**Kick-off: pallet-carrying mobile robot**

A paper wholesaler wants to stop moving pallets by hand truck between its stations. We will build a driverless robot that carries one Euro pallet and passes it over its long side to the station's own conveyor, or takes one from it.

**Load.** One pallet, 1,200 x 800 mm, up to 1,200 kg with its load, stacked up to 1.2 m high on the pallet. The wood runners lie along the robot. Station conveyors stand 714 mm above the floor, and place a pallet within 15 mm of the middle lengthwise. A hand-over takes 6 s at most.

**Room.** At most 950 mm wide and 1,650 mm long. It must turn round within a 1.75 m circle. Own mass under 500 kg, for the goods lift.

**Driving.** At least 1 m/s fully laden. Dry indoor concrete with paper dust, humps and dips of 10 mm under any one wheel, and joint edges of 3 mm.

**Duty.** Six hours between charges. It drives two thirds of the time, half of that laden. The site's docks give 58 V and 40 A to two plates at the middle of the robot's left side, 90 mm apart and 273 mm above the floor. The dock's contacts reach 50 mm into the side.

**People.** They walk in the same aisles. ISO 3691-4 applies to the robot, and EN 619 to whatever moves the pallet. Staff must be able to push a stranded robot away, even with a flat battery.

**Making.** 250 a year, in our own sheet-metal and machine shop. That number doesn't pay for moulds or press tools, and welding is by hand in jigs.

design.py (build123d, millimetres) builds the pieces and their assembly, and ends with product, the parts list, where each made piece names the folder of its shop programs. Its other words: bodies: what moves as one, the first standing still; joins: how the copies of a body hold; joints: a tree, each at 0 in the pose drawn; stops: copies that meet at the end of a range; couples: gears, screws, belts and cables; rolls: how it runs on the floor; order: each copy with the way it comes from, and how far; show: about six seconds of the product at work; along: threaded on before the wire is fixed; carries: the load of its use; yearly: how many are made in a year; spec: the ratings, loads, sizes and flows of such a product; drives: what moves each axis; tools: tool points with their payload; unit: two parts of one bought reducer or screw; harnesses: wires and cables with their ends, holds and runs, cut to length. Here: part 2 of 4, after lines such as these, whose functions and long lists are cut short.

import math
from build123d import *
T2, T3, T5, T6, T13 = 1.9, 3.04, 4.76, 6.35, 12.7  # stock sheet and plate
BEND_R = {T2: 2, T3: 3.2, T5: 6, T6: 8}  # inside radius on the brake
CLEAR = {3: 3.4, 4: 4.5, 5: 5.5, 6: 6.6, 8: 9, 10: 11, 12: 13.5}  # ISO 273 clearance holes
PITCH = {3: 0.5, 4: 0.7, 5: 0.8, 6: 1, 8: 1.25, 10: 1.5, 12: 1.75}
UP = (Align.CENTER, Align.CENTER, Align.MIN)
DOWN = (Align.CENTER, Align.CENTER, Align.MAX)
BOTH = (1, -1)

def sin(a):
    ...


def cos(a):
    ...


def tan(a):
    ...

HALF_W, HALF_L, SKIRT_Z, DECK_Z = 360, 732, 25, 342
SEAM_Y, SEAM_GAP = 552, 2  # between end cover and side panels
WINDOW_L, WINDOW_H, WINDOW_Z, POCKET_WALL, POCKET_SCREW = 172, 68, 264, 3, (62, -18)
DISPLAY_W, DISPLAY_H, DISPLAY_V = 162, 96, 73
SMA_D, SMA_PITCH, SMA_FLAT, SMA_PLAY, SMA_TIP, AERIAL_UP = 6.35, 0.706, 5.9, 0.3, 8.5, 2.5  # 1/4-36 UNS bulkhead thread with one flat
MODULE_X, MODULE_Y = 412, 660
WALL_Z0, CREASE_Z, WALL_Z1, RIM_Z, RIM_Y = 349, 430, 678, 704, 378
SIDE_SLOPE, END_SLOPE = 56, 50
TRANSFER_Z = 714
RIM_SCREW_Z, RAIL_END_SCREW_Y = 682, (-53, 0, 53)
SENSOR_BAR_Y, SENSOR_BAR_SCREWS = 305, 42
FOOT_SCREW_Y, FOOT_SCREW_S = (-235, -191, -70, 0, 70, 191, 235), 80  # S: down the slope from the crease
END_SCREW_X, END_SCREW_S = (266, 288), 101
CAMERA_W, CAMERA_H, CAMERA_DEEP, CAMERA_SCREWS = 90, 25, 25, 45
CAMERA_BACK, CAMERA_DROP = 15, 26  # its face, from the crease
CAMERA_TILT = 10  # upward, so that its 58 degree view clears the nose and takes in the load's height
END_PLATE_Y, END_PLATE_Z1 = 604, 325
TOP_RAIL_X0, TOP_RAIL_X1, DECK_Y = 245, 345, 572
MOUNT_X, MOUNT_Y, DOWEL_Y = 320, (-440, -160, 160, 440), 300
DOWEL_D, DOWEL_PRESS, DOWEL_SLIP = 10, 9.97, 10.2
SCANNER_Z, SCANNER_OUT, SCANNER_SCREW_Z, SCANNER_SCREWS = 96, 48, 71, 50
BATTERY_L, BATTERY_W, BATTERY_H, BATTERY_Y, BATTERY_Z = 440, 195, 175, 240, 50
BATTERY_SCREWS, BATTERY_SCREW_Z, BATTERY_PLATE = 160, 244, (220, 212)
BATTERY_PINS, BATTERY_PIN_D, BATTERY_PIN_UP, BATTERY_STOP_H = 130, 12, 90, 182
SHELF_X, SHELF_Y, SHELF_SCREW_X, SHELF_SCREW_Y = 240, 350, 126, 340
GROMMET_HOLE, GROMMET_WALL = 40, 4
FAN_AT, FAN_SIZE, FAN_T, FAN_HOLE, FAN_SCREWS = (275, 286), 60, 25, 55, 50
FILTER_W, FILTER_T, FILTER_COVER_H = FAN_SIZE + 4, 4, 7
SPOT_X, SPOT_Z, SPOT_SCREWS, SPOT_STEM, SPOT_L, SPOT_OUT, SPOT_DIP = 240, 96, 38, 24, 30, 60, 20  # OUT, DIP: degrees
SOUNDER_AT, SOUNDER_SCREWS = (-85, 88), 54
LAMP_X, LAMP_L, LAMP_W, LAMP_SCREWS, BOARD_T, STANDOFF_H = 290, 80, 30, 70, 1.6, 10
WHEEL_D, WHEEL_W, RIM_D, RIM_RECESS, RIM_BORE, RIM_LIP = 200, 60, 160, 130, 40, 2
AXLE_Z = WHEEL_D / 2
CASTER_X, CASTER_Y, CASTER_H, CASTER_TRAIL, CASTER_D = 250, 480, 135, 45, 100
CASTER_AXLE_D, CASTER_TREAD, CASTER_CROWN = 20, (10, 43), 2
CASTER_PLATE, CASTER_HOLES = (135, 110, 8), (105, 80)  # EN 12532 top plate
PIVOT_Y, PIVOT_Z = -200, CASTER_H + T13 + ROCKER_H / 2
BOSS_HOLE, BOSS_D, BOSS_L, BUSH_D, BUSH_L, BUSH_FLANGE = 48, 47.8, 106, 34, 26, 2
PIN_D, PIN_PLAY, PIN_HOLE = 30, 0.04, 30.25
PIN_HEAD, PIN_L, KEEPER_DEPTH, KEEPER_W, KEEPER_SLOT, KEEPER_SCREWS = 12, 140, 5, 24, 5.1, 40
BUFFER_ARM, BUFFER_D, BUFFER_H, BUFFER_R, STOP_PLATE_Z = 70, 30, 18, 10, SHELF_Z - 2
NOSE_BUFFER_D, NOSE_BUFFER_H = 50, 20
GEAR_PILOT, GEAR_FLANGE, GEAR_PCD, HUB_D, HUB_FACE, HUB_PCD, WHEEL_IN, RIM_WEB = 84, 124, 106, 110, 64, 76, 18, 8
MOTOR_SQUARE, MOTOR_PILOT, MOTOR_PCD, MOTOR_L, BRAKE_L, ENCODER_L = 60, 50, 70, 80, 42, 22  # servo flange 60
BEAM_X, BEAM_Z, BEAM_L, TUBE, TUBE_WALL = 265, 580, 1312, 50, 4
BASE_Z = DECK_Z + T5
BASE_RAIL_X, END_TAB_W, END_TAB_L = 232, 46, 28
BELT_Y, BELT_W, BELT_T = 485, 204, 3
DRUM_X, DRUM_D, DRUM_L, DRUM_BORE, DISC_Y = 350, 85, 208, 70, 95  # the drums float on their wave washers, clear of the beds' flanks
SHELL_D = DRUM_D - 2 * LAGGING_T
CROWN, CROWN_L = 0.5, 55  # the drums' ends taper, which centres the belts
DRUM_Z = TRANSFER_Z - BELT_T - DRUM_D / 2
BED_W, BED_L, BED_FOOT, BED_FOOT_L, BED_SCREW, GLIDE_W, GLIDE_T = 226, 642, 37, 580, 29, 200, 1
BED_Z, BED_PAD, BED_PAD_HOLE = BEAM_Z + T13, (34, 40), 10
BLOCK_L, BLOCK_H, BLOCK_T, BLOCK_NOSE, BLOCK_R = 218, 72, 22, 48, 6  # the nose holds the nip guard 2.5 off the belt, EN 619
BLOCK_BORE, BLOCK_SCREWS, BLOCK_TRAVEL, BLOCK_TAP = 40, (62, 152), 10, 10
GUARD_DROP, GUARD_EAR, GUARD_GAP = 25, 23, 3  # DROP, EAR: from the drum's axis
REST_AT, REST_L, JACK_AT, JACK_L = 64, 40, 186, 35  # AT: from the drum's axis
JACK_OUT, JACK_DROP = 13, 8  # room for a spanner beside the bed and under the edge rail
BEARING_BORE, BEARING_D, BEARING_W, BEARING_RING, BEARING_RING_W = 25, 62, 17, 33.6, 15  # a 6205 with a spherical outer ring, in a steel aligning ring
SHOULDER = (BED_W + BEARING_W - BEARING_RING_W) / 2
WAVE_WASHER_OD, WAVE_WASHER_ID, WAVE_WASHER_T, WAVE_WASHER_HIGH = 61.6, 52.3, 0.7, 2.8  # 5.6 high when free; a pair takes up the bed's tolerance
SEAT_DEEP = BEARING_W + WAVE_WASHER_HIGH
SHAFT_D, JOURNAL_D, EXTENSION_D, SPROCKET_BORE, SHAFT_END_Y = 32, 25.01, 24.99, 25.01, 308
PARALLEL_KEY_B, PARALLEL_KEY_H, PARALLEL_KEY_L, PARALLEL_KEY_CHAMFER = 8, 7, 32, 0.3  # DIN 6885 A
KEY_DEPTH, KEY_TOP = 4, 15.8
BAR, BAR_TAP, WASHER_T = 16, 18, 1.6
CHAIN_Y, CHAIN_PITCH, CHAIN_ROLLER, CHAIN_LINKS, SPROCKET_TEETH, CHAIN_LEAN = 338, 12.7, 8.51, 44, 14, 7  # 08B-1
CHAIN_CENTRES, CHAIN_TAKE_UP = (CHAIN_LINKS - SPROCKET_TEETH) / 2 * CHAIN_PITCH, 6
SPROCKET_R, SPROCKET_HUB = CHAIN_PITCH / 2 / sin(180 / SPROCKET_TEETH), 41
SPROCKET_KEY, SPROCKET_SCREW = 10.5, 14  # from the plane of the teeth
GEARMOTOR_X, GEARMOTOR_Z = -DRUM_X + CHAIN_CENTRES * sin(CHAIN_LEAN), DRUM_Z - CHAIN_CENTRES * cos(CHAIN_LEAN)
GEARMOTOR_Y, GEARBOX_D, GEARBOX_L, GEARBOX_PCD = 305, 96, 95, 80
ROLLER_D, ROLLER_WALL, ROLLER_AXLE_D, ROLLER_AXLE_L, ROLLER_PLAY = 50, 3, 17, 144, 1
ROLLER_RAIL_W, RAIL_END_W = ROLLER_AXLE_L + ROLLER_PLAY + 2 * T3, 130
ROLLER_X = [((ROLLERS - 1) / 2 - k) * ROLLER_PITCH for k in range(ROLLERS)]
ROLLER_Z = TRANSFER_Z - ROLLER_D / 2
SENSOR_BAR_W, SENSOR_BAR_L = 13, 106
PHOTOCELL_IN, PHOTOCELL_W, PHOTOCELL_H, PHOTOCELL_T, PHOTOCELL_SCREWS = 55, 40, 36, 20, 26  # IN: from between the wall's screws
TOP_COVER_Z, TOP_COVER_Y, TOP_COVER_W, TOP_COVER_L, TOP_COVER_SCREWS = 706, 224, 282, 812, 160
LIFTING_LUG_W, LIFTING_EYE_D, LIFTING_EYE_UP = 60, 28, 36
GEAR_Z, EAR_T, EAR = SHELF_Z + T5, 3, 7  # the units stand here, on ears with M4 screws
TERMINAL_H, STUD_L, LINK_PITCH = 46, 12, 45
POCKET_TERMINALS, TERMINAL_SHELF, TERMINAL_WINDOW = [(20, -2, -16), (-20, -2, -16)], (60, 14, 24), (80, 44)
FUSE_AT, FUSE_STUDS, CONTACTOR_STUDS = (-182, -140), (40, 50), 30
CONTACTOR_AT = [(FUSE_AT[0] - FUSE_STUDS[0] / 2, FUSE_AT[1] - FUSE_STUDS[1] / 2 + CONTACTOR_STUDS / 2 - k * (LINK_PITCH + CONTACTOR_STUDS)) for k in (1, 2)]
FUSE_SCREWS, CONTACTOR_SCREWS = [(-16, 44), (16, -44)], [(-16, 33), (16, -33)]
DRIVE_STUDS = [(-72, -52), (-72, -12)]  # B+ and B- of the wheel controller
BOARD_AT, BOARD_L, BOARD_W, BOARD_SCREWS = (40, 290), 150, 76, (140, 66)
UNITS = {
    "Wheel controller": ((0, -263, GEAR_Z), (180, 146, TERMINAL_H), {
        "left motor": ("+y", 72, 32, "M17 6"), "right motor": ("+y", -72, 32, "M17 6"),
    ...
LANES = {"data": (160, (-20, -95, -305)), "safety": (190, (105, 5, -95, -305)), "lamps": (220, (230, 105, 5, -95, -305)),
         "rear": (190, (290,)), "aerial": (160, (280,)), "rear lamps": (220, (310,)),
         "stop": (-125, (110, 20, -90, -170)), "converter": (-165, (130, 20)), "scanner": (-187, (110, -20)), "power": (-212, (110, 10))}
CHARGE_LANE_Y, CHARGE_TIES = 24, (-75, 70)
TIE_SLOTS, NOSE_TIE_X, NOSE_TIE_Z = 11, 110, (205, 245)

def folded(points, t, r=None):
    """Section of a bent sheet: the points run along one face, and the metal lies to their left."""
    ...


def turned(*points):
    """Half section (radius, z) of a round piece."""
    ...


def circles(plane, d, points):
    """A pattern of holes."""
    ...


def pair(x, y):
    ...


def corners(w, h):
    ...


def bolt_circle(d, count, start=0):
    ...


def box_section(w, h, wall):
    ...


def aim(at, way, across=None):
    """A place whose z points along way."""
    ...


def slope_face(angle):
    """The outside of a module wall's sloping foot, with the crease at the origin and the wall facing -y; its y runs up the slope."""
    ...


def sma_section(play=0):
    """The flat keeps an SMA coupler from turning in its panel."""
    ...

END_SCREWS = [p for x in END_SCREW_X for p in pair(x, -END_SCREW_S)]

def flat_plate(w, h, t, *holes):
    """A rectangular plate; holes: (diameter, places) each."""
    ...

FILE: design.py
def make_drive_plate():
    """Origin on the axle; its x runs along the robot."""
    rise = PIVOT_Z - AXLE_Z
    with BuildPart() as plate:
        with BuildSketch() as outline:
            Polygon((PIVOT_Y - 50, rise - 38), (PIVOT_Y + 20, rise - 45), (-30, -66), (68, -66), (68, 60), (-90, rise + 36), (PIVOT_Y - 50, rise + 36), align=None)
            fillet(outline.vertices(), 25)
            Circle(GEAR_PILOT / 2, mode=Mode.SUBTRACT)
            with Locations(*bolt_circle(GEAR_PCD, 6)):
                Circle(CLEAR[8] / 2, mode=Mode.SUBTRACT)
            with Locations((PIVOT_Y, rise)):
                Circle(BOSS_HOLE / 2 + 0.1, mode=Mode.SUBTRACT)
        extrude(amount=T13)
    return plate.part


def make_pivot_pin():
    """z = 0 is the face of the lug that carries its keeper."""
    with BuildPart() as pin:
        with Locations((0, 0, PIN_HEAD)):
            Cylinder((PIN_D - PIN_PLAY) / 2, PIN_L, align=DOWN)
        chamfer(pin.edges().filter_by(GeomType.CIRCLE), 1)
        with BuildSketch(Plane.YZ):
            with Locations((PIN_D / 2, KEEPER_SLOT / 2 - 0.1)):
                RectangleRounded(2 * KEEPER_DEPTH, KEEPER_SLOT, 0.76)
        extrude(amount=PIN_D, both=True, mode=Mode.SUBTRACT)
    return pin.part


def make_keeper():  # after DIN 15058
    return flat_plate(KEEPER_SCREWS + 22, KEEPER_W, T5, (CLEAR[6], pair(KEEPER_SCREWS / 2, 0)))


def make_pivot_bush():
    r = (BUSH_D + 0.06) / 2  # sold oversize for an H7 housing
    with BuildPart() as bush:
        revolve(turned((PIN_D / 2, BUSH_FLANGE - BUSH_L), (r - 0.4, BUSH_FLANGE - BUSH_L), (r, BUSH_FLANGE + 1 - BUSH_L), (r, 0), (21, 0), (21, BUSH_FLANGE), (PIN_D / 2, BUSH_FLANGE)), Axis.Z)
    return bush.part


def buffer(d, high, stud):
    with BuildPart() as part:
        Cylinder(d / 2, high, align=UP)
        fillet(part.edges().sort_by(Axis.Z)[-1], BUFFER_R)
        Cylinder(stud / 2, stud, align=DOWN)
    return part.part


def make_buffer():
    return buffer(BUFFER_D, BUFFER_H, 6)


def make_nose_buffer():
    return buffer(NOSE_BUFFER_D, NOSE_BUFFER_H, 10)


# Casters: origin on the floor under the swivel

RACE_Z = CASTER_H - CASTER_PLATE[2]


def make_caster_plate():
    with BuildPart() as plate:
        with BuildSketch(Plane.XY.offset(RACE_Z)):
            RectangleRounded(*CASTER_PLATE[:2], 10)
            with Locations(*corners(*CASTER_HOLES)):
                Circle(CLEAR[10] / 2, mode=Mode.SUBTRACT)
        extrude(amount=CASTER_PLATE[2])
        revolve(turned((0, RACE_Z - 17), (30, RACE_Z - 17), (30, RACE_Z - 12.1), (22, RACE_Z - 12.1), (22, RACE_Z - 6), (45, RACE_Z - 6), (45, RACE_Z), (0, RACE_Z)), Axis.Z)  # swivel head
    return plate.part


def make_caster_fork():
    with BuildPart() as fork:
        revolve(turned((0, RACE_Z - 22), (45, RACE_Z - 22), (45, RACE_Z - 6), (22.05, RACE_Z - 6), (22.05, RACE_Z - 12), (30.05, RACE_Z - 12), (30.05, RACE_Z - 17.1), (0, RACE_Z - 17.1)), Axis.Z)
        with BuildSketch(Plane.YZ) as leg:
            Polygon((CASTER_TRAIL - 8, CASTER_D / 2 - 20), (CASTER_TRAIL + 22, CASTER_D / 2 - 20), (CASTER_TRAIL + 22, CASTER_D / 2 + 10), (40, RACE_Z - 22), (-40, RACE_Z - 22), align=None)
            fillet(leg.vertices().group_by(Axis.Y)[0], 14)
        extrude(amount=8, both=True)
        with Locations(Pos(0, CASTER_TRAIL, CASTER_D / 2) * Rot(0, 90, 0)):  # the axle and its two heads
            Cylinder(CASTER_AXLE_D / 2, 76)
            with Locations((0, 0, 39), (0, 0, -39)):
                Cylinder(15, 6)
    return fork.part


def make_caster_wheels():
    """One of a caster's two; the axle is z. Each turns by itself on a crowned tread, so that they roll as the caster swivels."""
    r, bore, (inner, outer) = CASTER_D / 2, CASTER_AXLE_D / 2 + 0.05, CASTER_TREAD
    with BuildPart() as wheel:
        with BuildSketch(Plane.XZ):
            with BuildLine():
                Polyline((r - CASTER_CROWN, outer), (36, outer), (34, 35.8), (bore, 35.8), (bore, 8.2), (16, 8.2), (16, inner), (r - CASTER_CROWN, inner))
                ThreePointArc((r - CASTER_CROWN, inner), (r, (inner + outer) / 2), (r - CASTER_CROWN, outer))
            make_face()
        revolve(axis=Axis.Z)
    return wheel.part


# Wheel drives: the axle is z, outward from the drive plate's face

SPINDLE_D, SPINDLE_L, HUB_BORE, HUB_BEARING_Z = 80, 50, 100, (22, 40)


def gearbox_input(length):
    """A sun shaft with a D-bore for the motor's shaft; z = 0 is the motor's flange."""
    with BuildPart() as sun:
        revolve(turned((7, 5), (14, 5), (14, 34), (6, 34), (6, length), (0, length), (0, 31), (7, 31)), Axis.Z)
        with Locations((8, 0, 18)):
            Box(4, 9, 26)
    return sun.part


def make_wheel_gearbox_housing():
    with BuildPart() as housing:
        revolve(turned((MOTOR_PILOT / 2, -T13), (GEAR_PILOT / 2 - 1, -T13), (GEAR_PILOT / 2 - 0.02, 1 - T13), (GEAR_PILOT / 2 - 0.02, 0), (GEAR_FLANGE / 2, 0), (GEAR_FLANGE / 2, 14), (SPINDLE_D / 2, 14),
                       (SPINDLE_D / 2, SPINDLE_L), (6.05, SPINDLE_L), (6.05, 34.1 - T13), (14.05, 34.1 - T13), (14.05, 4.9 - T13), (9, 4.9 - T13), (9, 3.5 - T13), (MOTOR_PILOT / 2, 3.5 - T13)), Axis.Z)
        extrude(circles(Plane.XY, 8, bolt_circle(GEAR_PCD, 6)), 14, mode=Mode.SUBTRACT)
        extrude(circles(Plane.XY.offset(-T13), 5, bolt_circle(MOTOR_PCD, 4, 45)), 12, mode=Mode.SUBTRACT)
    return housing.part


def make_wheel_gearbox_hub():
    with BuildPart() as hub:
        revolve(turned((HUB_BORE / 2, 15), (HUB_D / 2 - 0.02, 15), (HUB_D / 2 - 0.02, HUB_FACE - 1.5), (HUB_D / 2 - 1.5, HUB_FACE), (0, HUB_FACE), (0, SPINDLE_L + 0.5), (HUB_BORE / 2 - 3, SPINDLE_L + 0.5), (HUB_BORE / 2 - 3, SPINDLE_L), (HUB_BORE / 2, SPINDLE_L)), Axis.Z)
        extrude(circles(Plane.XY.offset(HUB_FACE), 8, bolt_circle(HUB_PCD, 6)), -13, mode=Mode.SUBTRACT)
    return hub.part


def make_wheel_gearbox_sun():
    return gearbox_input(T13 + SPINDLE_L)


def ring(outside, bore, width):
    with BuildPart() as part:
        Cylinder(outside / 2, width, align=UP)
        Hole(bore / 2)
        chamfer(part.edges().filter_by(GeomType.CIRCLE), 0.3)
    return part.part


def make_hub_bearing():  # 61816
    return ring(HUB_BORE, SPINDLE_D + 0.05, 10)


def make_hub_seal():
    r, bore = SPINDLE_D / 2, HUB_BORE / 2
    with BuildPart() as seal:  # its lip is drawn free, inside the spindle's diameter
        revolve(turned((r + 1, 0), (bore, 0), (bore, 6), (r + 1, 6), (r - 0.9, 4), (r - 0.9, 2)), Axis.Z)
    return seal.part


def make_wheel_rim():
    seat, out, web = WHEEL_IN + WHEEL_W, WHEEL_IN + WHEEL_W + RIM_LIP, HUB_FACE + RIM_WEB
    with BuildPart() as rim:
        revolve(turned((HUB_D / 2, WHEEL_IN), (RIM_D / 2, WHEEL_IN), (RIM_D / 2, seat), (RIM_D / 2 + RIM_LIP, seat), (RIM_D / 2 + RIM_LIP, out),
                       (RIM_RECESS / 2, out), (RIM_RECESS / 2, web), (RIM_BORE / 2, web), (RIM_BORE / 2, HUB_FACE), (HUB_D / 2, HUB_FACE)), Axis.Z)
        rounds = rim.edges().filter_by(GeomType.CIRCLE).group_by(Axis.Z)
        chamfer(rounds[0] + rounds[-1], 1)
        extrude(circles(Plane.XY.offset(web), CLEAR[8], bolt_circle(HUB_PCD, 6)), -RIM_WEB, mode=Mode.SUBTRACT)
    return rim.part


def make_tyre():
    bore, out = RIM_D / 2 + 0.02, WHEEL_IN + WHEEL_W  # room for the bonding agent
    with BuildPart() as tyre:
        revolve(turned((bore + 1, WHEEL_IN), (WHEEL_D / 2, WHEEL_IN), (WHEEL_D / 2, out), (bore + 1, out), (bore, out - 1), (bore, WHEEL_IN + 1)), Axis.Z)
        fillet(tyre.edges().filter_by(GeomType.CIRCLE).sort_by(SortBy.RADIUS)[-2:], 5)
    return tyre.part


# Servo motor: flange on z = 0, shaft along +z, sockets toward +y

MOTOR_SOCKET, ENCODER_SOCKET = (0, 44, -64), (0, 36, -MOTOR_L - BRAKE_L - ENCODER_L / 2)


def make_motor_stator():
    with BuildPart() as stator:
        with BuildSketch():
            RectangleRounded(MOTOR_SQUARE, MOTOR_SQUARE, 4)
        extrude(amount=-MOTOR_L)
        with BuildSketch(Plane.XY.offset(-7)):  # room for the screws
            with Locations(*corners(MOTOR_SQUARE, MOTOR_SQUARE)):
                RectangleRounded(21, 21, 5)
        extrude(amount=-MOTOR_L, mode=Mode.SUBTRACT)
        extrude(circles(Plane.XY, CLEAR[5], bolt_circle(MOTOR_PCD, 4, 45)), -7, mode=Mode.SUBTRACT)
        Cylinder(MOTOR_PILOT / 2 - 0.02, 3, align=UP)
        revolve(turned((0, -MOTOR_L), (7.05, -MOTOR_L), (7.05, -68.1), (16.4, -68.1), (16.4, -11.9), (7.05, -11.9), (7.05, 3), (0, 3)), Axis.Z, mode=Mode.SUBTRACT)
        with Locations(aim(MOTOR_SOCKET, (0, 1, 0))):
            Cylinder(8.5, 15, align=DOWN)  # M17 socket
    return stator.part


def make_motor_rotor():
    """Shaft, magnets, brake disc and encoder disc."""
    brake, code = -MOTOR_L - 6, ENCODER_SOCKET[2]
    with BuildPart() as rotor:
        revolve(turned((0, code), (15, code), (15, code + 2), (5, code + 2), (5, brake - 5), (22, brake - 5), (22, brake), (7, brake), (7, -68), (16, -68), (16, -12), (7, -12), (7, 30), (0, 30)), Axis.Z)
        with Locations((8, 0, 18)):
            Box(4, 14, 28, mode=Mode.SUBTRACT)
    return rotor.part


def make_motor_brake():
    z = -MOTOR_L
    with BuildPart() as brake:
        revolve(turned((5.5, z - BRAKE_L), (MOTOR_SQUARE / 2, z - BRAKE_L), (MOTOR_SQUARE / 2, z), (7.5, z), (7.5, z - 5.8), (23, z - 5.8), (23, z - 11.2), (5.5, z - 11.2)), Axis.Z)
    return brake.part


def make_motor_encoder():
    z = -MOTOR_L - BRAKE_L
    with BuildPart() as encoder:
        revolve(turned((0, z - ENCODER_L), (22, z - ENCODER_L), (24, z + 2 - ENCODER_L), (24, z), (20, z), (20, z + 3 - ENCODER_L), (0, z + 3 - ENCODER_L)), Axis.Z)
        with Locations(aim(ENCODER_SOCKET, (0, 1, 0))):
            Cylinder(6, 14, align=DOWN)  # M12 socket
    return encoder.part


# Module frame: a weldment of square tube on two folded rails

def square_tube(length):
    """It runs along x."""
    with BuildPart() as tube:
        extrude(Plane.YZ * box_section(TUBE, TUBE, TUBE_WALL), length / 2, both=True)
    return tube.part


def make_beam():
    return square_tube(BEAM_L)


def make_bed_pad():
    return flat_plate(*BED_PAD, T13, (8, [(0, BED_PAD_HOLE)]))


def make_post():
    return square_tube(BEAM_Z - TUBE - BASE_Z)


def make_cross_tie():
    return square_tube(2 * BEAM_X - TUBE)


def make_base_rail():
    """Its flange backs the side wall's foot, and a tab at each end the end wall's. Origin and facing as the side wall's."""
    drop, face = CREASE_Z - DECK_Z, slope_face(SIDE_SLOPE)
    heel = drop / tan(SIDE_SLOPE) + T2 / sin(SIDE_SLOPE)
    end = MODULE_Y - drop / tan(END_SLOPE) - T2 / sin(END_SLOPE)
    tip = (end + END_TAB_L * cos(END_SLOPE), END_TAB_L * sin(END_SLOPE) - drop)
    row, tab = MODULE_X - MOUNT_X, MODULE_X - sum(END_SCREW_X) / 2
    with BuildPart() as rail:
        extrude(Plane.YZ * folded([(heel - 44 * cos(SIDE_SLOPE), 44 * sin(SIDE_SLOPE) - drop), (heel, -drop), (MODULE_X - BASE_RAIL_X, -drop)], T5), DECK_Y, both=True)
        extrude(Plane.XZ.offset(-tab) * folded([(-tip[0], tip[1]), (-end, -drop), (end, -drop), tip], T5), END_TAB_W / 2, both=True)
        extrude(circles(face.offset(-T2), 4, [(y, -FOOT_SCREW_S) for y in FOOT_SCREW_Y]), -T5, mode=Mode.SUBTRACT)
        for s in BOTH:
            slope = Plane(Pos(s * MODULE_Y, MODULE_X) * Rot(0, 0, 90 * s) * slope_face(END_SLOPE).location)
            extrude(circles(slope.offset(-T2), 4, END_SCREWS), -T5, mode=Mode.SUBTRACT)
        with BuildSketch(Plane.XY.offset(-drop)):
            with Locations(*[(y, row) for y in MOUNT_Y]):
                Circle(CLEAR[12] / 2)
            with Locations((DOWEL_Y, row)):
                Circle(DOWEL_SLIP / 2)
        extrude(amount=T5, mode=Mode.SUBTRACT)
    return rail.part


def tapped_bar(length, thread):
    """Square bar that hangs from z = 0, tapped in that end."""
    with BuildPart() as bar:
        Box(BAR, BAR, length, align=DOWN)
        Hole(thread / 2, BAR_TAP)
    return bar.part


def make_edge_post():
    return tapped_bar(WALL_Z1 - T2 - BEAM_Z, 6)


def make_cover_post():
    return tapped_bar(TOP_COVER_Z - BEAM_Z, 5)


def make_strip_lug():
    return tapped_bar(END_PLATE_Y - T6 - SEAM_Y + SEAM_GAP, 5)


RAIL_END_X, ROLLER_RAIL_H = MODULE_X - T2 - T5, RIM_Z - 1 - BEAM_Z


def make_roller_rail():
    """Origin on its underside."""
    half, high = ROLLER_RAIL_W / 2, ROLLER_RAIL_H
    with BuildPart() as rail:
        extrude(Plane.YZ * folded([(-half, high), (-half, 0), (half, 0), (half, high)], T3), RAIL_END_X, both=True)
        with BuildSketch(Plane.XZ):
            with Locations(*[(x, ROLLER_Z - BEAM_Z) for x in ROLLER_X]):
                Circle(CLEAR[8] / 2)
        extrude(amount=half, both=True, mode=Mode.SUBTRACT)
    return rail.part


def make_rail_end():
    """It is welded to the roller rail's floor only, so that the flanges give as the rollers' screws take up their play."""
    return flat_plate(RAIL_END_W, ROLLER_RAIL_H, T5, (4, [(y, RIM_SCREW_Z - BEAM_Z - ROLLER_RAIL_H / 2) for y in RAIL_END_SCREW_Y]))


def make_sensor_bar(inward=0):
    """Its stem is welded to a cover post."""
    w, post, tip = SENSOR_BAR_W, BEAM_X + BAR / 2 + T2 - MODULE_X, -PHOTOCELL_IN - PHOTOCELL_W / 2
    flank, foot = SHAFT_END_Y - 5 - SENSOR_BAR_Y, TOP_COVER_Y + (TOP_COVER_SCREWS + BAR) / 2 - SENSOR_BAR_Y  # the stem passes the head shaft's end
    head = tip + SENSOR_BAR_L
    with BuildPart() as bar:
        with BuildSketch() as outline:
            Polygon((0, -head), (0, head), (-w, head), (-w, flank), (post + 40, flank), (post, foot),
                    (post, foot - BAR), (post + 40, flank - w), (-w, flank - w), (-w, -head), align=None)
            fillet(outline.vertices().group_by(Axis.X)[-2].sort_by(Axis.Y)[1:3], 3)
            with Locations((-inward, tip)):
                Rectangle(w, flank - tip, align=(Align.MAX, Align.MIN))
        extrude(amount=T13 / 2, both=True)
        for d, x, y, span in [(5, 0, 0, SENSOR_BAR_SCREWS), (4, -inward, -PHOTOCELL_IN, PHOTOCELL_SCREWS)]:
            extrude(circles(Plane.YZ.offset(x), d, [(y + s * span / 2, 0) for s in BOTH]), -w, mode=Mode.SUBTRACT)
    return bar.part


def make_lifting_lug():
    """Four of them, under the top covers, take a sling's hooks."""
    with BuildPart() as lug:
        with BuildSketch():
            Rectangle(LIFTING_LUG_W, LIFTING_EYE_UP, align=(Align.CENTER, Align.MIN))
            with Locations((0, LIFTING_EYE_UP)):
                Circle(LIFTING_LUG_W / 2)
                Circle(LIFTING_EYE_D / 2, mode=Mode.SUBTRACT)
        extrude(amount=T6)
    return lug.part


def make_gearmotor_plate():
    """It hangs under the right beam; its slots tension the chain, and their screws lie clear of it. Origin on the gearbox's axis."""
    top, beam, r = BEAM_Z - TUBE - GEARMOTOR_Z, -BEAM_X - GEARMOTOR_X, GEARBOX_D / 2 + 10
    with BuildPart() as plate:
        with BuildSketch():
            Polygon((-r, -r), (r, -r), (beam + 16, top - 20), (beam + 16, top), (beam - TUBE / 2, top), (beam - TUBE / 2, top + 40), (0, top + 40), (-r, r), align=None)
            SlotCenterToCenter(CHAIN_TAKE_UP, 40.5, rotation=90 + CHAIN_LEAN, mode=Mode.SUBTRACT)
            with Locations(*bolt_circle(GEARBOX_PCD, 4)):
                SlotCenterToCenter(CHAIN_TAKE_UP, CLEAR[8], rotation=90 + CHAIN_LEAN, mode=Mode.SUBTRACT)
        extrude(amount=T13)
    return plate.part


# Belt strands

def make_belt_bed():
    """Origin level with its feet, under its middle."""
    half, top, axis = BED_W / 2, TRANSFER_Z - BELT_T - GLIDE_T - BED_Z, DRUM_Z - BED_Z
    with BuildPart() as bed:
        section = [(half + BED_FOOT, T5), (half, T5), (half, top), (-half, top), (-half, T5), (-half - BED_FOOT, T5)]
        extrude(Plane.YZ * folded(section, T5), BED_L / 2, both=True)
        with BuildSketch(Plane.XZ):
            with Locations(*[p for s in BLOCK_SCREWS for p in pair(DRUM_X - s, axis)]):
                Circle(CLEAR[8] / 2)
            with Locations(*pair(80, top / 2)):
                SlotOverall(130, 50)
            with Locations(*pair(DRUM_X, axis)):  # the bearings float clear of the flanks
                SlotCenterToCenter(BLOCK_TRAVEL, BEARING_D + 2)
        extrude(amount=half, both=True, mode=Mode.SUBTRACT)
        with BuildSketch(Plane.XZ):  # the feet end short of the chain
            with Locations(*pair(BED_L / 2, 0)):
                Rectangle(BED_L - BED_FOOT_L, 2 * (T5 + BEND_R[T5] + 5))
        extrude(amount=half + BED_FOOT, both=True, mode=Mode.SUBTRACT)
        extrude(circles(Plane.XY, CLEAR[8], corners(2 * BEAM_X, BED_W + 2 * BED_SCREW)), T5, mode=Mode.SUBTRACT)
    return bed.part


def make_glide_strip():
    return flat_plate(BED_L, GLIDE_W, GLIDE_T)


def make_nut_plate():
    span = BLOCK_SCREWS[1] - BLOCK_SCREWS[0]
    return flat_plate(span + 24, 24, T13, (8, pair(span / 2, 0)))


def make_rest_lug():
    """A bearing block slides on it, so that the pallet's weight doesn't hang on the screws."""
    return flat_plate(REST_L, BAR, BAR)


def make_jack_lug():
    with BuildPart() as lug:
        Box(BAR, BAR, JACK_OUT + BAR / 2, align=UP)
        extrude(circles(Plane.YZ, 6, [(0, JACK_OUT)]), BAR, both=True, mode=Mode.SUBTRACT)
    return lug.part


def make_bearing_block():
    """Origin on the drum's axis, in the face that lies on the bed; the slots run along x."""
    with BuildPart() as block:
        with BuildSketch():
            with Locations((BLOCK_L / 2 - BLOCK_NOSE, 0)):
                RectangleRounded(BLOCK_L, BLOCK_H, BLOCK_R)
            Circle(BLOCK_BORE / 2, mode=Mode.SUBTRACT)
            with Locations(*[(x, 0) for x in BLOCK_SCREWS]):
                SlotCenterToCenter(BLOCK_TRAVEL, CLEAR[8], mode=Mode.SUBTRACT)
        extrude(amount=BLOCK_T)
        Cylinder(BEARING_D / 2, SEAT_DEEP, align=UP, mode=Mode.SUBTRACT)
        chamfer(block.edges().filter_by(GeomType.CIRCLE).group_by(Axis.Z)[0].sort_by(SortBy.RADIUS)[-1], 0.5)
        extrude(circles(Plane.YZ.offset(-BLOCK_NOSE), 4, [(0, BLOCK_T / 2)]), BLOCK_TAP, mode=Mode.SUBTRACT)
    return block.part


def make_nip_guard():
    """It sits on a drum's two blocks and moves with them: a bar before the belt, and an ear beside each of its edges. Origin on the drum's axis."""
    top = BLOCK_H / 2
    with BuildPart() as guard:
        extrude(Plane.XZ * folded([(-BLOCK_NOSE, -GUARD_DROP), (-BLOCK_NOSE, top), (GUARD_EAR, top)], T3), BED_W / 2 + BLOCK_T, both=True)
        with BuildSketch(Plane.YZ):
            with Locations((0, WALL_Z1 - DRUM_Z)):
                RectangleRounded(DRUM_L + 2 * GUARD_GAP, BLOCK_H, 2, align=(Align.CENTER, Align.MIN))
            with Locations(*pair((BED_W + BLOCK_T) / 2, 0)):
                Circle(CLEAR[4] / 2)
        extrude(amount=BLOCK_NOSE + T3, both=True, mode=Mode.SUBTRACT)
    return guard.part


def wave_washer_helper(radius):
    wave = (WAVE_WASHER_HIGH - WAVE_WASHER_T) / 2
    return Edge.make_spline([(radius * cos(a), radius * sin(a), wave + wave * cos(3 * a)) for a in range(0, 360, 10)], periodic=True)


def make_wave_washer_washer():
    with BuildPart() as washer:
        sheet = Face.make_surface_from_curves(wave_washer_helper(WAVE_WASHER_ID / 2), wave_washer_helper(WAVE_WASHER_OD / 2))
        extrude(sheet, amount=WAVE_WASHER_T, dir=(0, 0, 1))
    return washer.part


def crowned(d):
    """A drum's surface, from one end to the other."""
    r, half = d / 2, DRUM_L / 2
    return [(r - CROWN, -half), (r, CROWN_L - half), (r, half - CROWN_L), (r - CROWN, half)]


def make_drum_shell():
    with BuildPart() as shell:
        revolve(turned((DRUM_BORE / 2, -DRUM_L / 2), *crowned(SHELL_D), (DRUM_BORE / 2, DRUM_L / 2)), Axis.Z)
    return shell.part


def make_drum_lagging():
    with BuildPart() as lagging:
        revolve(turned(*crowned(DRUM_D), *reversed(crowned(SHELL_D + 0.04))), Axis.Z)  # room for the bonding agent
    return lagging.part


def make_drum_disc():
    with BuildPart() as disc:
        with BuildSketch():
            Circle(DRUM_BORE / 2 - 0.2)
            Circle(SHAFT_D / 2 + 0.1, mode=Mode.SUBTRACT)
            with Locations(*pair((DRUM_BORE + SHAFT_D) / 4, 0)):
                Circle(3.2, mode=Mode.SUBTRACT)  # vents
        extrude(amount=T6 / 2, both=True)
    return disc.part


def keyway(z):
    """A keyway in the +x side of a 25 mm shaft along z."""
    with BuildPart(mode=Mode.PRIVATE) as cutter:
        with BuildSketch(Plane.YZ.offset(BEARING_BORE / 2 - KEY_DEPTH)):
            with Locations((0, z)):
                SlotOverall(PARALLEL_KEY_L, PARALLEL_KEY_B, rotation=90)
        extrude(amount=PARALLEL_KEY_H)
    return cutter.part


JOURNAL_END = SHOULDER + BEARING_RING_W
HEAD_END = BELT_Y - SHAFT_END_Y
HEAD_KEY = BELT_Y - CHAIN_Y + SPROCKET_KEY


def drum_shaft(extension=()):
    r = JOURNAL_D / 2
    far = [(r, JOURNAL_END), *extension]
    with BuildPart() as shaft:
        revolve(turned((0, -JOURNAL_END), (r, -JOURNAL_END), (r, -SHOULDER), (SHAFT_D / 2, -SHOULDER), (SHAFT_D / 2, SHOULDER), (r, SHOULDER), *far, (0, far[-1][1])), Axis.Z)
        rounds = shaft.edges().filter_by(GeomType.CIRCLE).sort_by(Axis.Z)
        chamfer([rounds[0], rounds[-1]], 0.8)
        if extension:
            add(keyway(HEAD_KEY), mode=Mode.SUBTRACT)
    return shaft.part


def make_head_shaft():
    """Its extension is under size, so that the bearing slides over it to its seat."""
    return drum_shaft([(EXTENSION_D / 2, JOURNAL_END + 2), (EXTENSION_D / 2, HEAD_END)])


def make_tail_shaft():
    return drum_shaft()


def make_parallel_key_key():
    with BuildPart() as key:
        with BuildSketch():
            SlotOverall(PARALLEL_KEY_L, PARALLEL_KEY_B)
        extrude(amount=PARALLEL_KEY_H)
        chamfer(key.faces().sort_by(Axis.Z)[0].edges() + key.faces().sort_by(Axis.Z)[-1].edges(), PARALLEL_KEY_CHAMFER)
    return key.part


def make_belt():
    with BuildPart() as belt:
        with BuildSketch(Plane.XZ):
            SlotCenterToCenter(2 * DRUM_X, DRUM_D + 2 * BELT_T)
            SlotCenterToCenter(2 * DRUM_X, DRUM_D, mode=Mode.SUBTRACT)
        extrude(amount=BELT_W / 2, both=True)
    return belt.part


BALL_D = 7.9


def make_bearing_inner_ring():
    """With its row of balls, drawn as a ridge"""
    with BuildPart() as inner:
        with Locations((0, 0, SHOULDER - BED_W / 2)):
            add(ring(BEARING_RING, BEARING_BORE, BEARING_RING_W))
        with BuildSketch(Plane.XY.offset(BEARING_W / 2)):
            Circle(BEARING_RING / 2 + 1)
            Circle(BEARING_BORE / 2, mode=Mode.SUBTRACT)
        extrude(amount=BALL_D / 2, both=True)
    return inner.part


def make_bearing_outer_ring():
    """Drawn in one with the aligning ring in which it swivels"""
    with BuildPart() as outer:
        add(ring(BEARING_D, BEARING_RING + 0.1, BEARING_W))
        with Locations((0, 0, BEARING_W / 2)):
            Cylinder(BEARING_RING / 2 + 1.05, BALL_D + 0.1, mode=Mode.SUBTRACT)
    return outer.part


def make_sprocket():
    """The teeth are centred on z = 0, with a gap and the keyway toward +x."""
    tip, half, hub, bore = SPROCKET_R + 2.4, 3.6, SPROCKET_HUB / 2, SPROCKET_BORE / 2
    with BuildPart() as sprocket:
        revolve(turned((bore, -half), (tip - 5, -half), (tip, -2), (tip, 2), (tip - 5, half), (hub, half), (hub, 28 - half), (bore, 28 - half)), Axis.Z)
        with BuildSketch(mode=Mode.PRIVATE) as gap:
            Circle(CHAIN_ROLLER / 2 + 0.05)
            Polygon((-1.8, -3.9), (5, -7.1), (5, 7.1), (-1.8, 3.9), align=None)
        with BuildSketch():
            with PolarLocations(SPROCKET_R, SPROCKET_TEETH):
                add(gap.sketch)
        extrude(amount=half, both=True, mode=Mode.SUBTRACT)
        Box(KEY_TOP, PARALLEL_KEY_B, 60, align=(Align.MIN, Align.CENTER, Align.CENTER), mode=Mode.SUBTRACT)
        extrude(circles(Plane.XZ, 6, [(0, SPROCKET_SCREW)]), -tip, mode=Mode.SUBTRACT)
    return sprocket.part


def make_chain():
    """It runs round one sprocket at the origin and one on +x. The link plates are drawn as two bands"""
    step, run = 360 / SPROCKET_TEETH, CHAIN_CENTRES / CHAIN_PITCH
    quarter = SPROCKET_TEETH / 4

    def pin(k):
        if k <= quarter:
            return -SPROCKET_R * cos(k * step), SPROCKET_R * sin(k * step)
        if k <= quarter + run:
            return (k - quarter) * CHAIN_PITCH, SPROCKET_R
        return CHAIN_CENTRES - SPROCKET_R * cos((k - run) * step), SPROCKET_R * sin((k - run) * step)
    upper = [pin(k) for k in range(CHAIN_LINKS // 2 + 1)]
    pins = upper + [(x, -y) for x, y in upper[1:-1]]
    with BuildPart() as chain:
        with BuildSketch(Plane.XY.offset(3.9), Plane.XY.offset(-7.2)):
            with Locations((CHAIN_CENTRES / 2, 0)):
                SlotCenterToCenter(CHAIN_CENTRES, 2 * SPROCKET_R + 11.8)
                SlotCenterToCenter(CHAIN_CENTRES, 2 * SPROCKET_R - 11.8, mode=Mode.SUBTRACT)
        extrude(amount=3.3)
        extrude(circles(Plane.XY, CHAIN_ROLLER, pins), 3.9, both=True)
        extrude(circles(Plane.XY, 4.45, pins), 8.5, both=True)
    return chain.part


def make_conveyor_gearbox_housing():
    """Output face on z = 0, the motor's flange at the far end."""
    back = -GEARBOX_L
    with BuildPart() as housing:
        revolve(turned((MOTOR_PILOT / 2, back), (GEARBOX_D / 2, back), (GEARBOX_D / 2, 0), (20, 0), (20, 3), (15.05, 3), (15.05, -24.9), (32, -24.9), (32, -45.1), (6.05, -45.1), (6.05, back + 34.1), (14.05, back + 34.1), (14.05, back + 4.9), (9, back + 4.9), (9, back + 3.5), (MOTOR_PILOT / 2, back + 3.5)), Axis.Z)
        extrude(circles(Plane.XY, 8, bolt_circle(GEARBOX_PCD, 4)), -14, mode=Mode.SUBTRACT)
        extrude(circles(Plane.XY.offset(back), 5, bolt_circle(MOTOR_PCD, 4, 45)), 12, mode=Mode.SUBTRACT)
    return housing.part


OUTPUT_TEETH = CHAIN_Y - GEARMOTOR_Y  # from the gearbox's face

def make_conveyor_gearbox_output():
    r, shoulder, end = BEARING_BORE / 2, OUTPUT_TEETH - 3.6, OUTPUT_TEETH + 29
    with BuildPart() as output:
        revolve(turned((0, -45), (31, -45), (31, -25), (15, -25), (15, shoulder), (r, shoulder), (r, end), (0, end)), Axis.Z)
        add(keyway(OUTPUT_TEETH + SPROCKET_KEY), mode=Mode.SUBTRACT)
    return output.part


def make_conveyor_gearbox_sun():
    return gearbox_input(GEARBOX_L - 45.5)


def make_roller_tube():
    half, r, bore = ROLLER_AXLE_L / 2 - 3, ROLLER_D / 2, ROLLER_AXLE_D / 2 + 0.05
    with BuildPart() as tube:
        revolve(turned((r - ROLLER_WALL, 0), (r, 0), (r, half - 1.5), (r - 1.5, half), (bore, half), (bore, half - 14), (r - ROLLER_WALL, half - 14)), Axis.Z)
        mirror(about=Plane.XY)
    return tube.part


def make_roller_axle():
    half, r = ROLLER_AXLE_L / 2, ROLLER_AXLE_D / 2
    with BuildPart() as axle:
        revolve(turned((0, 0), (r, 0), (r, half - 2.8), (r + 2, half - 2.8), (r + 2, half), (4, half), (4, half - 15), (0, half - 15)), Axis.Z)
        mirror(about=Plane.XY)
    return axle.part


CAMERA_SEAT = Pos(0, CAMERA_BACK, -CAMERA_DROP) * Rot(90 - CAMERA_TILT, 0, 0) * Pos(0, 0, -CAMERA_DEEP)  # the camera's back, from the crease


def make_camera_bracket():
    """It is spot welded inside the end wall, and roofs the camera's recess. Origin and facing as the end wall's."""
    back = [tuple((CAMERA_SEAT * Pos(0, up)).position)[1:] for up in (20, -CAMERA_H / 2)]
    with BuildPart() as bracket:
        extrude(Plane.YZ * folded([(T2, 32), (T2, 6), *back], T2), CAMERA_W / 2, both=True)
        with BuildSketch(Plane(CAMERA_SEAT)):
            RectangleRounded(20, 14, 3)
            with Locations(*pair(CAMERA_SCREWS / 2, 0)):
                Circle(CLEAR[3] / 2)
        extrude(amount=-T2, mode=Mode.SUBTRACT)
    return bracket.part


# Electrics

FACES = {"+x": (1, 0, 0), "-x": (-1, 0, 0), "+y": (0, 1, 0), "-y": (0, -1, 0), "+z": (0, 0, 1)}
ROUND_SOCKETS = {"M17": 17, "M12": 12, "M8": 8, "SMA": 6.3}


def socket_place(unit, name):
    """A socket's mouth in its unit's coordinates; x runs along the row of pins."""
    _, (w, length, h), sockets = UNITS[unit]
    face, a, b, _ = sockets[name]
    way = FACES[face]
    at = {"x": (way[0] * w / 2, a, b), "y": (a, way[1] * length / 2, b), "z": (a, b, h)}[face[1]]
    return aim(Vector(at) + Vector(way) * 4, way, (1, 0, 0) if face[1] == "y" else (0, 1, 0))


def ear_holes(unit):
    """The computer has one screw in the middle of each ear, where the rear hatch lies over it."""
    w, length, _ = UNITS[unit][1]
    return pair(w / 2 + EAR, 0) if unit == "Computer" else corners(w + 2 * EAR, length - 10)


def boxed_unit(unit, fins=0, studs=()):
    _, (w, length, h), sockets = UNITS[unit]
    with BuildPart() as case:
        with BuildSketch():
            RectangleRounded(w + 4 * EAR, length, 3)
            with Locations(*ear_holes(unit)):
                Circle(CLEAR[4] / 2, mode=Mode.SUBTRACT)
        extrude(amount=EAR_T)
        with BuildSketch():
            RectangleRounded(w, length, 3)
        extrude(amount=h)
        if fins:
            with Locations((w / 2 - 4 * fins - 4, 0, h)), GridLocations(8, 0, fins, 1):
                Box(5, length, 5, align=DOWN, mode=Mode.SUBTRACT)
        for name, (_, _, _, plug) in sockets.items():
            kind = plug.split()[0]
            with Locations(socket_place(unit, name)):
                if kind in ROUND_SOCKETS:
                    Cylinder(ROUND_SOCKETS[kind] / 2, 4, align=DOWN)
                else:
                    Box(3 * int(plug.split("x")[1]) + 4 if kind == "Micro-Fit" else 14, 14 if kind == "RJ45" else 8, 4, align=DOWN)
        if studs:
            extrude(circles(Plane.XY.offset(h), 6, studs), STUD_L)
    return case.part


def make_wheel_controller():
    return boxed_unit("Wheel controller", fins=8, studs=DRIVE_STUDS)


def make_computer():
    return boxed_unit("Computer", fins=12)


def make_safety_controller():
    return boxed_unit("Safety controller")


def make_converter():
    return boxed_unit("Converter")


def make_conveyor_controller():
    return boxed_unit("Conveyor controller")


def make_controller_shelf():
    return flat_plate(160, 140, T5, (4, ear_holes("Conveyor controller")))


def moved(at, points):
    return [(at[0] + x, at[1] + y) for x, y in points]


SHELF_UNITS = ["Wheel controller", "Computer", "Safety controller", "Converter"]
GEAR_SCREWS = [*[p for unit in SHELF_UNITS for p in moved(UNITS[unit][0], ear_holes(unit))], *moved(FUSE_AT, FUSE_SCREWS),
               *[p for at in CONTACTOR_AT for p in moved(at, CONTACTOR_SCREWS)]]  # all lie under the hatches
SHELF_SCREWS = corners(2 * SHELF_SCREW_X, 2 * SHELF_SCREW_Y)


def make_electronics_plate():
    with BuildPart() as plate:
        with BuildSketch():
            RectangleRounded(2 * SHELF_X, 2 * SHELF_Y, 6)
            with Locations((0, -54)):  # motor cables
                RectangleRounded(226, 132, 15, mode=Mode.SUBTRACT)
            with Locations(*SHELF_SCREWS):
                Circle(CLEAR[5] / 2, mode=Mode.SUBTRACT)
            with Locations(*GEAR_SCREWS):
                Circle(4 / 2, mode=Mode.SUBTRACT)
            with Locations(*moved(BOARD_AT, corners(*BOARD_SCREWS))):
                Circle(3 / 2, mode=Mode.SUBTRACT)
            with Locations(*[(x, y) for x, ties in LANES.values() for y in ties]), Locations(*pair(TIE_SLOTS / 2, 0)):
                SlotOverall(9, 3.5, rotation=90, mode=Mode.SUBTRACT)
            with Locations(*[(x, CHARGE_LANE_Y) for x in CHARGE_TIES]), GridLocations(0, TIE_SLOTS, 1, 2):
                SlotOverall(9, 3.5, mode=Mode.SUBTRACT)
        extrude(amount=T5)
    return plate.part


AUX_SOCKET = aim((17, 41, 12), (0, 1, 0), (1, 0, 0))


def eared_foot(x, y):
    """The outline of a small unit's foot, with an M4 screw at x, y and one opposite."""
    with BuildSketch(mode=Mode.PRIVATE) as foot:
        SlotCenterPoint((0, 0), (x, y), 2 * EAR)
        with Locations((x, y), (-x, -y)):
            Circle(CLEAR[4] / 2, mode=Mode.SUBTRACT)
    return foot.sketch


def make_fuse_box():
    with BuildPart() as box:
        extrude(eared_foot(*FUSE_SCREWS[0]), EAR_T)
        with BuildSketch():
            RectangleRounded(70, 74, 5)
        extrude(amount=TERMINAL_H)
        with Locations((-FUSE_STUDS[0] / 2, 0, TERMINAL_H)):
            Box(14, 20, 8, align=UP)  # the main fuse
        with Locations(AUX_SOCKET):
            Box(14, 8, 4, align=DOWN)
        extrude(circles(Plane.XY.offset(TERMINAL_H), 6, corners(*FUSE_STUDS)), STUD_L)
    return box.part


COIL_SOCKET = aim((25, 12, 18), (1, 0, 0), (0, 1, 0))


def make_contactor():
    with BuildPart() as contactor:
        extrude(eared_foot(*CONTACTOR_SCREWS[0]), EAR_T)
        with BuildSketch():
            RectangleRounded(44, 52, 10)
        extrude(amount=TERMINAL_H)
        with Locations(COIL_SOCKET):
            Box(8, 8, 4, align=DOWN)
        extrude(circles(Plane.XY.offset(TERMINAL_H), 6, [(0, s * CONTACTOR_STUDS / 2) for s in BOTH]), STUD_L)
    return contactor.part


def make_bus_link():
    with BuildPart() as link:
        with BuildSketch():
            SlotCenterToCenter(LINK_PITCH, 18, rotation=90)
            with GridLocations(0, LINK_PITCH, 1, 2):
                Circle(CLEAR[6] / 2, mode=Mode.SUBTRACT)
        extrude(amount=T2)
    return link.part


SOCKET_BOX, SOCKET_BOX_UP = (24, 150, 34), 140  # on the battery's front plate
BATTERY_SOCKETS = {name: aim((-EAR_T - SOCKET_BOX[0] / 2 - 1, y, SOCKET_BOX_UP + 1), (0, 0, 1), (0, 1, 0)) for name, y in [("main", -45), ("charge", 10), ("can", 58)]}


def make_battery():
    with BuildPart() as battery:
        Box(BATTERY_L, BATTERY_W, BATTERY_H, align=(Align.MIN, Align.CENTER, Align.MIN))
        fillet(battery.edges().filter_by(Axis.X), 5)
        extrude(circles(Plane.YZ.offset(BATTERY_L), BATTERY_PIN_D, pair(BATTERY_PINS / 2, BATTERY_PIN_UP)), 16)
        chamfer(battery.edges().filter_by(GeomType.CIRCLE).group_by(Axis.X)[-1], 4)
        with BuildSketch(Plane.YZ):  # front plate
            with Locations((0, BATTERY_SCREW_Z + 8 - BATTERY_Z)):
                RectangleRounded(*BATTERY_PLATE, 6, align=(Align.CENTER, Align.MAX))
            with Locations(*pair(BATTERY_SCREWS / 2, BATTERY_SCREW_Z - BATTERY_Z)):
                Circle(CLEAR[6] / 2, mode=Mode.SUBTRACT)
        extrude(amount=-EAR_T)
        with BuildSketch(Plane.XY.offset(50)):  # grip
            RectangleRounded(76, 120, 12)
            RectangleRounded(60, 100, 5, mode=Mode.SUBTRACT)
        extrude(amount=8, both=True)
        with Locations((-EAR_T, 0, SOCKET_BOX_UP)):
            Box(*SOCKET_BOX, align=(Align.MAX, Align.CENTER, Align.MAX))
        with Locations(BATTERY_SOCKETS["main"], BATTERY_SOCKETS["charge"]):
            Box(40, 20, 2, align=DOWN)
        with Locations(BATTERY_SOCKETS["can"]):
            Box(14, 10, 2, align=DOWN)
    return battery.part


POCKET_SEATS = [aim(at, (0, 1, 0), (1, 0, 0)) for at in POCKET_TERMINALS]


def pocket_unit(deep):
    """The case of a unit that fills a side pocket. Its terminals pass through the side web with their leads on, so it is wired while drawn out."""
    with BuildPart() as case:
        with BuildSketch():
            RectangleRounded(WINDOW_L - 3, WINDOW_H - 3, 5)
        extrude(amount=deep)
        with Locations(*[(x, y, deep) for x, y in pair(*POCKET_SCREW)]):
            CounterBoreHole(CLEAR[6] / 2, 6, deep - 10)
        with Locations((0, POCKET_TERMINALS[0][1])):
            Box(*TERMINAL_SHELF, align=(Align.CENTER, Align.MAX, Align.MAX))
        with Locations(*POCKET_SEATS):
            Cylinder(6 / 2, STUD_L, align=UP)
    return case.part


POCKET_UNIT_DEEP, CHARGE_PADS = 54, pair(45, 9)


def make_charge_pad():
    with BuildPart() as pad:
        Box(68, 38, 4, align=UP)
        chamfer(pad.edges().group_by(Axis.Z)[-1], 2.5)
        with BuildSketch():  # a dovetail, moulded into the block
            Rectangle(50, 22)
        extrude(amount=5, dir=(0, 0, -1), taper=-30)
    return pad.part


def make_charge_block():
    pad = make_charge_pad()
    with BuildPart() as block:
        add(pocket_unit(POCKET_UNIT_DEEP))
        with Locations(*[(x, y, POCKET_UNIT_DEEP) for x, y in CHARGE_PADS]):
            add(pad, mode=Mode.SUBTRACT)
    return block.part


def make_isolator_knob():
    with BuildPart() as knob:
        Cylinder(24, 8, align=UP)
        with BuildSketch():
            SlotOverall(56, 14)
        extrude(amount=28)
        fillet(knob.edges().group_by(Axis.Z)[-1], 3)
        Box(8, 8, 16, align=DOWN)  # square shaft with its collar
        with Locations((0, 0, -14)):
            Cylinder(8, 4)
    return knob.part


def make_isolator():
    knob = make_isolator_knob()
    with BuildPart() as case:
        add(pocket_unit(POCKET_UNIT_DEEP))
        with Locations((0, 0, POCKET_UNIT_DEEP)):
            add(knob, mode=Mode.SUBTRACT)
    return case.part


SCANNER_SOCKETS = {name: aim((46, y, 13), (1, 0, 0), (0, 1, 0)) for name, y in [("data", -5), ("supply", 17)]}


def make_scanner():
    """It stands on z = 0 and looks toward -y."""
    with BuildPart() as scanner:
        with BuildSketch() as plan:
            Rectangle(80, 78)
            fillet(plan.vertices().group_by(Axis.Y)[0], 24)
        extrude(amount=41)
        revolve(turned((0, 41), (30, 41), (37, 72), (37, 76), (34, 79), (0, 79)), Axis.Z)  # optics hood
        with Locations(*SCANNER_SOCKETS.values()):
            Cylinder(6, 6, align=DOWN)
        extrude(circles(Plane.XY, 5, pair(SCANNER_SCREWS / 2, 0)), 9, mode=Mode.SUBTRACT)
    return scanner.part


def make_scanner_display():
    with BuildPart() as window:
        with BuildSketch(Plane.XZ.offset(39)):
            with Locations((0, 16)):
                RectangleRounded(26, 22, 2)
        extrude(amount=1)
    return window.part


def make_scanner_lamp():
    with BuildPart() as window:
        with BuildSketch(Plane.XZ.offset(39)):
            with Locations((-8, 32)):
                RectangleRounded(14, 5, 2)
        extrude(amount=1)
    return window.part


def make_display():
    with BuildPart() as display:
        with BuildSketch():
            RectangleRounded(DISPLAY_W, DISPLAY_H, 2)
        extrude(amount=-T3)
        with Locations((0, 0, -T3)):
            Box(DISPLAY_W + 18, DISPLAY_H + 18, 2, align=DOWN)  # bonded under the panel
            Box(DISPLAY_W, DISPLAY_H, 16, align=DOWN)
    return display.part


BARREL_L = 32


def push_button():
    with BuildPart() as button:
        revolve(turned((0, -BARREL_L), (9.5, -BARREL_L), (9.5, -16), (11, -16), (11, 0), (14.5, 0), (14.5, 5), (13, 7), (11.5, 7), (11.5, 6), (11, 6), (11, 8), (0, 8.5)), Axis.Z)
    return button.part


def make_start_button():
    return push_button()


def make_reset_button():
    return push_button()


def make_release_socket():
    """The hand-held brake release plugs in here."""
    with BuildPart() as socket:
        add(push_button())
        extrude(circles(Plane.XY.offset(9), 2, corners(6, 6)), -14, mode=Mode.SUBTRACT)
    return socket.part


def make_service_socket():
    with BuildPart() as socket:
        add(push_button())
        extrude(circles(Plane.XY.offset(9), 3.5, pair(4, 0)), -14, mode=Mode.SUBTRACT)
    return socket.part


def make_stop_button():
    with BuildPart() as button:
        revolve(turned((0, -BARREL_L), (9.5, -BARREL_L), (9.5, -16), (11, -16), (11, 0), (20, 0), (20, 2), (13, 5), (12, 10), (0, 10)), Axis.Z)
    return button.part


def make_stop_head():
    with BuildPart() as head:
        revolve(turned((0, 10), (9, 10), (9, 17), (16, 19), (16, 31), (0, 31)), Axis.Z)
        fillet(head.edges().filter_by(GeomType.CIRCLE).sort_by(Axis.Z)[-1], 6)
    return head.part


def make_button_nut():
    with BuildPart() as nut:
        Cylinder(14.5, 6, align=DOWN)
        with PolarLocations(14.5, 12):
            Hole(1.4)
        Hole(11)
    return nut.part


def make_aerial_socket():
    with BuildPart() as socket:
        revolve(turned((0, -T3 - 11), (SMA_D / 2, -T3 - 11), (SMA_D / 2, -T3 - 2), (5.5, -T3 - 2), (5.5, -T3), (0, -T3)), Axis.Z)
        extrude(Plane.XY.offset(-T3) * sma_section(), T3 + SMA_TIP)
    return socket.part


def make_aerial():
    with BuildPart() as aerial:
        revolve(turned((SMA_D / 2, AERIAL_UP), (5, AERIAL_UP), (5, 14), (4, 17), (3, 80), (1.5, 82), (0, 82), (0, SMA_TIP), (SMA_D / 2, SMA_TIP)), Axis.Z)
    return aerial.part


def make_camera():
    """Its back is z = 0."""
    with BuildPart() as camera:
        with BuildSketch():
            SlotOverall(CAMERA_W, CAMERA_H)
        extrude(amount=CAMERA_DEEP)
        fillet(camera.edges().group_by(Axis.Z)[-1], 1.5)
        extrude(circles(Plane.XY.offset(CAMERA_DEEP), 9, [(-32, 0), (-17, 0), (10, 0), (32, 0)]), -0.6, mode=Mode.SUBTRACT)
        extrude(circles(Plane.XY, 3, pair(CAMERA_SCREWS / 2, 0)), 6, mode=Mode.SUBTRACT)
    return camera.part


PHOTOCELL_SOCKET = aim((0, -PHOTOCELL_H / 2 - 6, -PHOTOCELL_T / 2), (0, -1, 0), (1, 0, 0))


def make_photocell():
    """It lies behind z = 0, the face of its bar, and looks up along +y."""
    with BuildPart() as cell:
        with BuildSketch():
            RectangleRounded(PHOTOCELL_W, PHOTOCELL_H, 3)
            with Locations(*pair(PHOTOCELL_SCREWS / 2, 0)):
                Circle(CLEAR[4] / 2, mode=Mode.SUBTRACT)
        extrude(amount=-PHOTOCELL_T)
        with Locations((0, PHOTOCELL_H / 2, -PHOTOCELL_T / 2)):
            Box(24, 1, 8, mode=Mode.SUBTRACT)  # window
        with Locations(PHOTOCELL_SOCKET):
            Cylinder(4, 6, align=DOWN)
    return cell.part


SPOT_HEAD = Pos(0, 0, SPOT_STEM) * Rot(0, SPOT_OUT, 0)


def make_floor_spot():
    """It throws its light through the corner grille on to the floor."""
    with BuildPart() as lamp:
        extrude(eared_foot(0, SPOT_SCREWS / 2), EAR_T)
        Cylinder(5, SPOT_STEM, align=UP)
        with Locations(SPOT_HEAD):
            Cylinder(12, SPOT_L)
            with Locations((0, 0, SPOT_L / 2)):
                Cylinder(10, 2, mode=Mode.SUBTRACT)  # lens
    return lamp.part


SOUNDER_D, SOUNDER_H = 42, 18


def make_sounder():
    with BuildPart() as sounder:
        extrude(eared_foot(0, SOUNDER_SCREWS / 2), EAR_T)
        Cylinder(SOUNDER_D / 2, SOUNDER_H, align=UP)
        with Locations((0, 0, SOUNDER_H)):
            Hole(4, 5)
    return sounder.part


def make_fan():
    with BuildPart() as fan:
        with BuildSketch():
            RectangleRounded(FAN_SIZE, FAN_SIZE, 4)
            Circle(FAN_SIZE / 2 - 1.5, mode=Mode.SUBTRACT)
            Circle(15)
            with Locations(*corners(FAN_SCREWS, FAN_SCREWS)):
                Circle(CLEAR[4] / 2, mode=Mode.SUBTRACT)
        extrude(amount=FAN_T)
        with PolarLocations(21.5, 7), Locations(Pos(0, 0, 13) * Rot(40, 0, 0)):
            Box(15, 1.2, 16)  # blades
    return fan.part


def filter_grid():
    with BuildSketch(mode=Mode.PRIVATE) as grid:
        RectangleRounded(FILTER_W, FILTER_W, 4)
        with GridLocations(0, 7.5, 1, 5):
            SlotOverall(52, 6, mode=Mode.SUBTRACT)
    return grid.sketch


def make_fan_filter():
    with BuildPart() as guard:
        extrude(filter_grid(), FILTER_T)
        with Locations(*corners(FAN_SCREWS, FAN_SCREWS)):
            Hole(CLEAR[4] / 2)
    return guard.part


def make_filter_cover():
    """It holds the mat, and pulls off by hand while guard and fan stay screwed on. The mat is left out"""
    edge, top, wall = FILTER_W / 2, FILTER_T + FILTER_COVER_H, 1.2
    with BuildPart() as cover:
        extrude(Plane.XY.offset(top) * filter_grid(), -FILTER_COVER_H)
        with BuildSketch(Plane.XY.offset(FILTER_T)):
            RectangleRounded(FILTER_W - 2 * wall, FILTER_W - 2 * wall, 4 - wall)
        extrude(amount=FILTER_COVER_H - wall, mode=Mode.SUBTRACT)
        with Locations(*corners(FAN_SCREWS, FAN_SCREWS)):
            Hole(4.5)
        with BuildSketch(Plane.XZ):  # two hooks reach behind the guard
            Polygon((edge, top), (edge, 0), (edge - 0.6, 0), (edge + 0.4, -2), (edge + wall, -2), (edge + wall, top), align=None)
            mirror(about=Plane.YZ)
        extrude(amount=6, both=True)
    return cover.part


def circuit_board(length, w, holes):
    with BuildPart() as board:
        with BuildSketch():
            Rectangle(length, w)
            with Locations(*holes):
                Circle(3.2 / 2, mode=Mode.SUBTRACT)
        extrude(amount=BOARD_T)
    return board.part


def make_distribution_board():
    return circuit_board(BOARD_L, BOARD_W, corners(*BOARD_SCREWS))


def make_lamp_board():
    return circuit_board(LAMP_L, LAMP_W, pair(LAMP_SCREWS / 2, 0))


# Standard parts

def grommet(t, d=GROMMET_HOLE):
    """It sits in a sheet from z = 0 to t."""
    hole, bore, lip = d / 2, d / 2 - GROMMET_WALL, 2.2
    with BuildPart() as part:
        revolve(turned((bore + 1, -lip), (hole + 0.5, -lip), (hole + 2, 0), (hole, 0), (hole, t), (hole + 4, t), (hole + 4, t + lip), (bore + 1, t + lip), (bore, t + 1), (bore, -1)), Axis.Z)
    return part.part


def blind_grommet(d):
    with BuildPart() as part:
        add(grommet(T6, d))
        with Locations((0, 0, T6)):
            Cylinder(d / 2, 1.5, align=UP)
    return part.part


def make_blanking_plug():
    return blind_grommet(GROMMET_HOLE)


def make_web_plug():
    return blind_grommet(FAN_HOLE)


TIE_MOUNT_H = 5


def make_tie_mount():
    """The cable lies along x."""
    with BuildPart() as mount:
        with BuildSketch():
            RectangleRounded(20, 20, 2)
        extrude(amount=1.6)
        Box(10, 4, TIE_MOUNT_H, align=UP)
        with Locations((0, 0, 1.6)):
            Box(6, 4, 2.2, align=UP, mode=Mode.SUBTRACT)
    return mount.part


def screw(d, length, head, key):
    """head: its half section, from the bearing face up."""
    top = head[-1][1]
    with BuildPart() as part:
        revolve(turned((0, -length), (d / 2 - 0.5, -length), (d / 2, 0.5 - length), (d / 2, 0), *head, (0, top)), Axis.Z)
        with BuildSketch(Plane.XY.offset(top)):
            RegularPolygon(key / 2, 6, major_radius=False)
        extrude(amount=-0.55 * top, mode=Mode.SUBTRACT)
    return part.part


def cap_screw(d, length):  # ISO 4762
    across, key = {3: (5.5, 2.5), 4: (7, 3), 5: (8.5, 4), 6: (10, 5), 8: (13, 6), 10: (16, 8), 12: (18, 10)}[d]
    return screw(d, length, [(across / 2, 0), (across / 2, 0.9 * d), (across / 2 - 0.1 * d, d)], key)


def button_screw(d, length):  # ISO 7380
    across, high, key = {4: (7.6, 2.2, 2.5), 5: (9.5, 2.75, 3), 6: (10.5, 3.3, 4), 8: (14, 4.4, 5)}[d]
    return screw(d, length, [(across / 2, 0), (across / 2, 0.2 * high), (0.4 * across, 0.65 * high), (0.25 * across, high)], key)


def hexagon_screw(d, length):  # ISO 4017
    across, high = {8: (13, 5.3)}[d]
    with BuildPart() as part:
        with BuildSketch():
            RegularPolygon(across / 2, 6, major_radius=False)
        extrude(amount=high)
        Cylinder(d / 2, length, align=DOWN)
        chamfer(part.edges().sort_by(Axis.Z)[0], 0.6)
    return part.part


def set_screw(d, length):  # ISO 4026
    with BuildPart() as part:
        Cylinder(d / 2, length, align=DOWN)
        chamfer(part.edges().sort_by(Axis.Z)[0], PITCH[d])
        with BuildSketch():
            RegularPolygon(d / 4, 6, major_radius=False)
        extrude(amount=-d / 2, mode=Mode.SUBTRACT)
    return part.part


def hexagon_nut(d, across, high, collar=0):
    with BuildPart() as nut:
        with BuildSketch():
            RegularPolygon(across / 2, 6, major_radius=False)
        extrude(amount=high - collar)
        Cylinder(0.45 * across, high, align=UP)
        Hole(d / 2)
    return nut.part


def make_jack_nut():  # ISO 4032 M6
    return hexagon_nut(6, 10, 5.2)
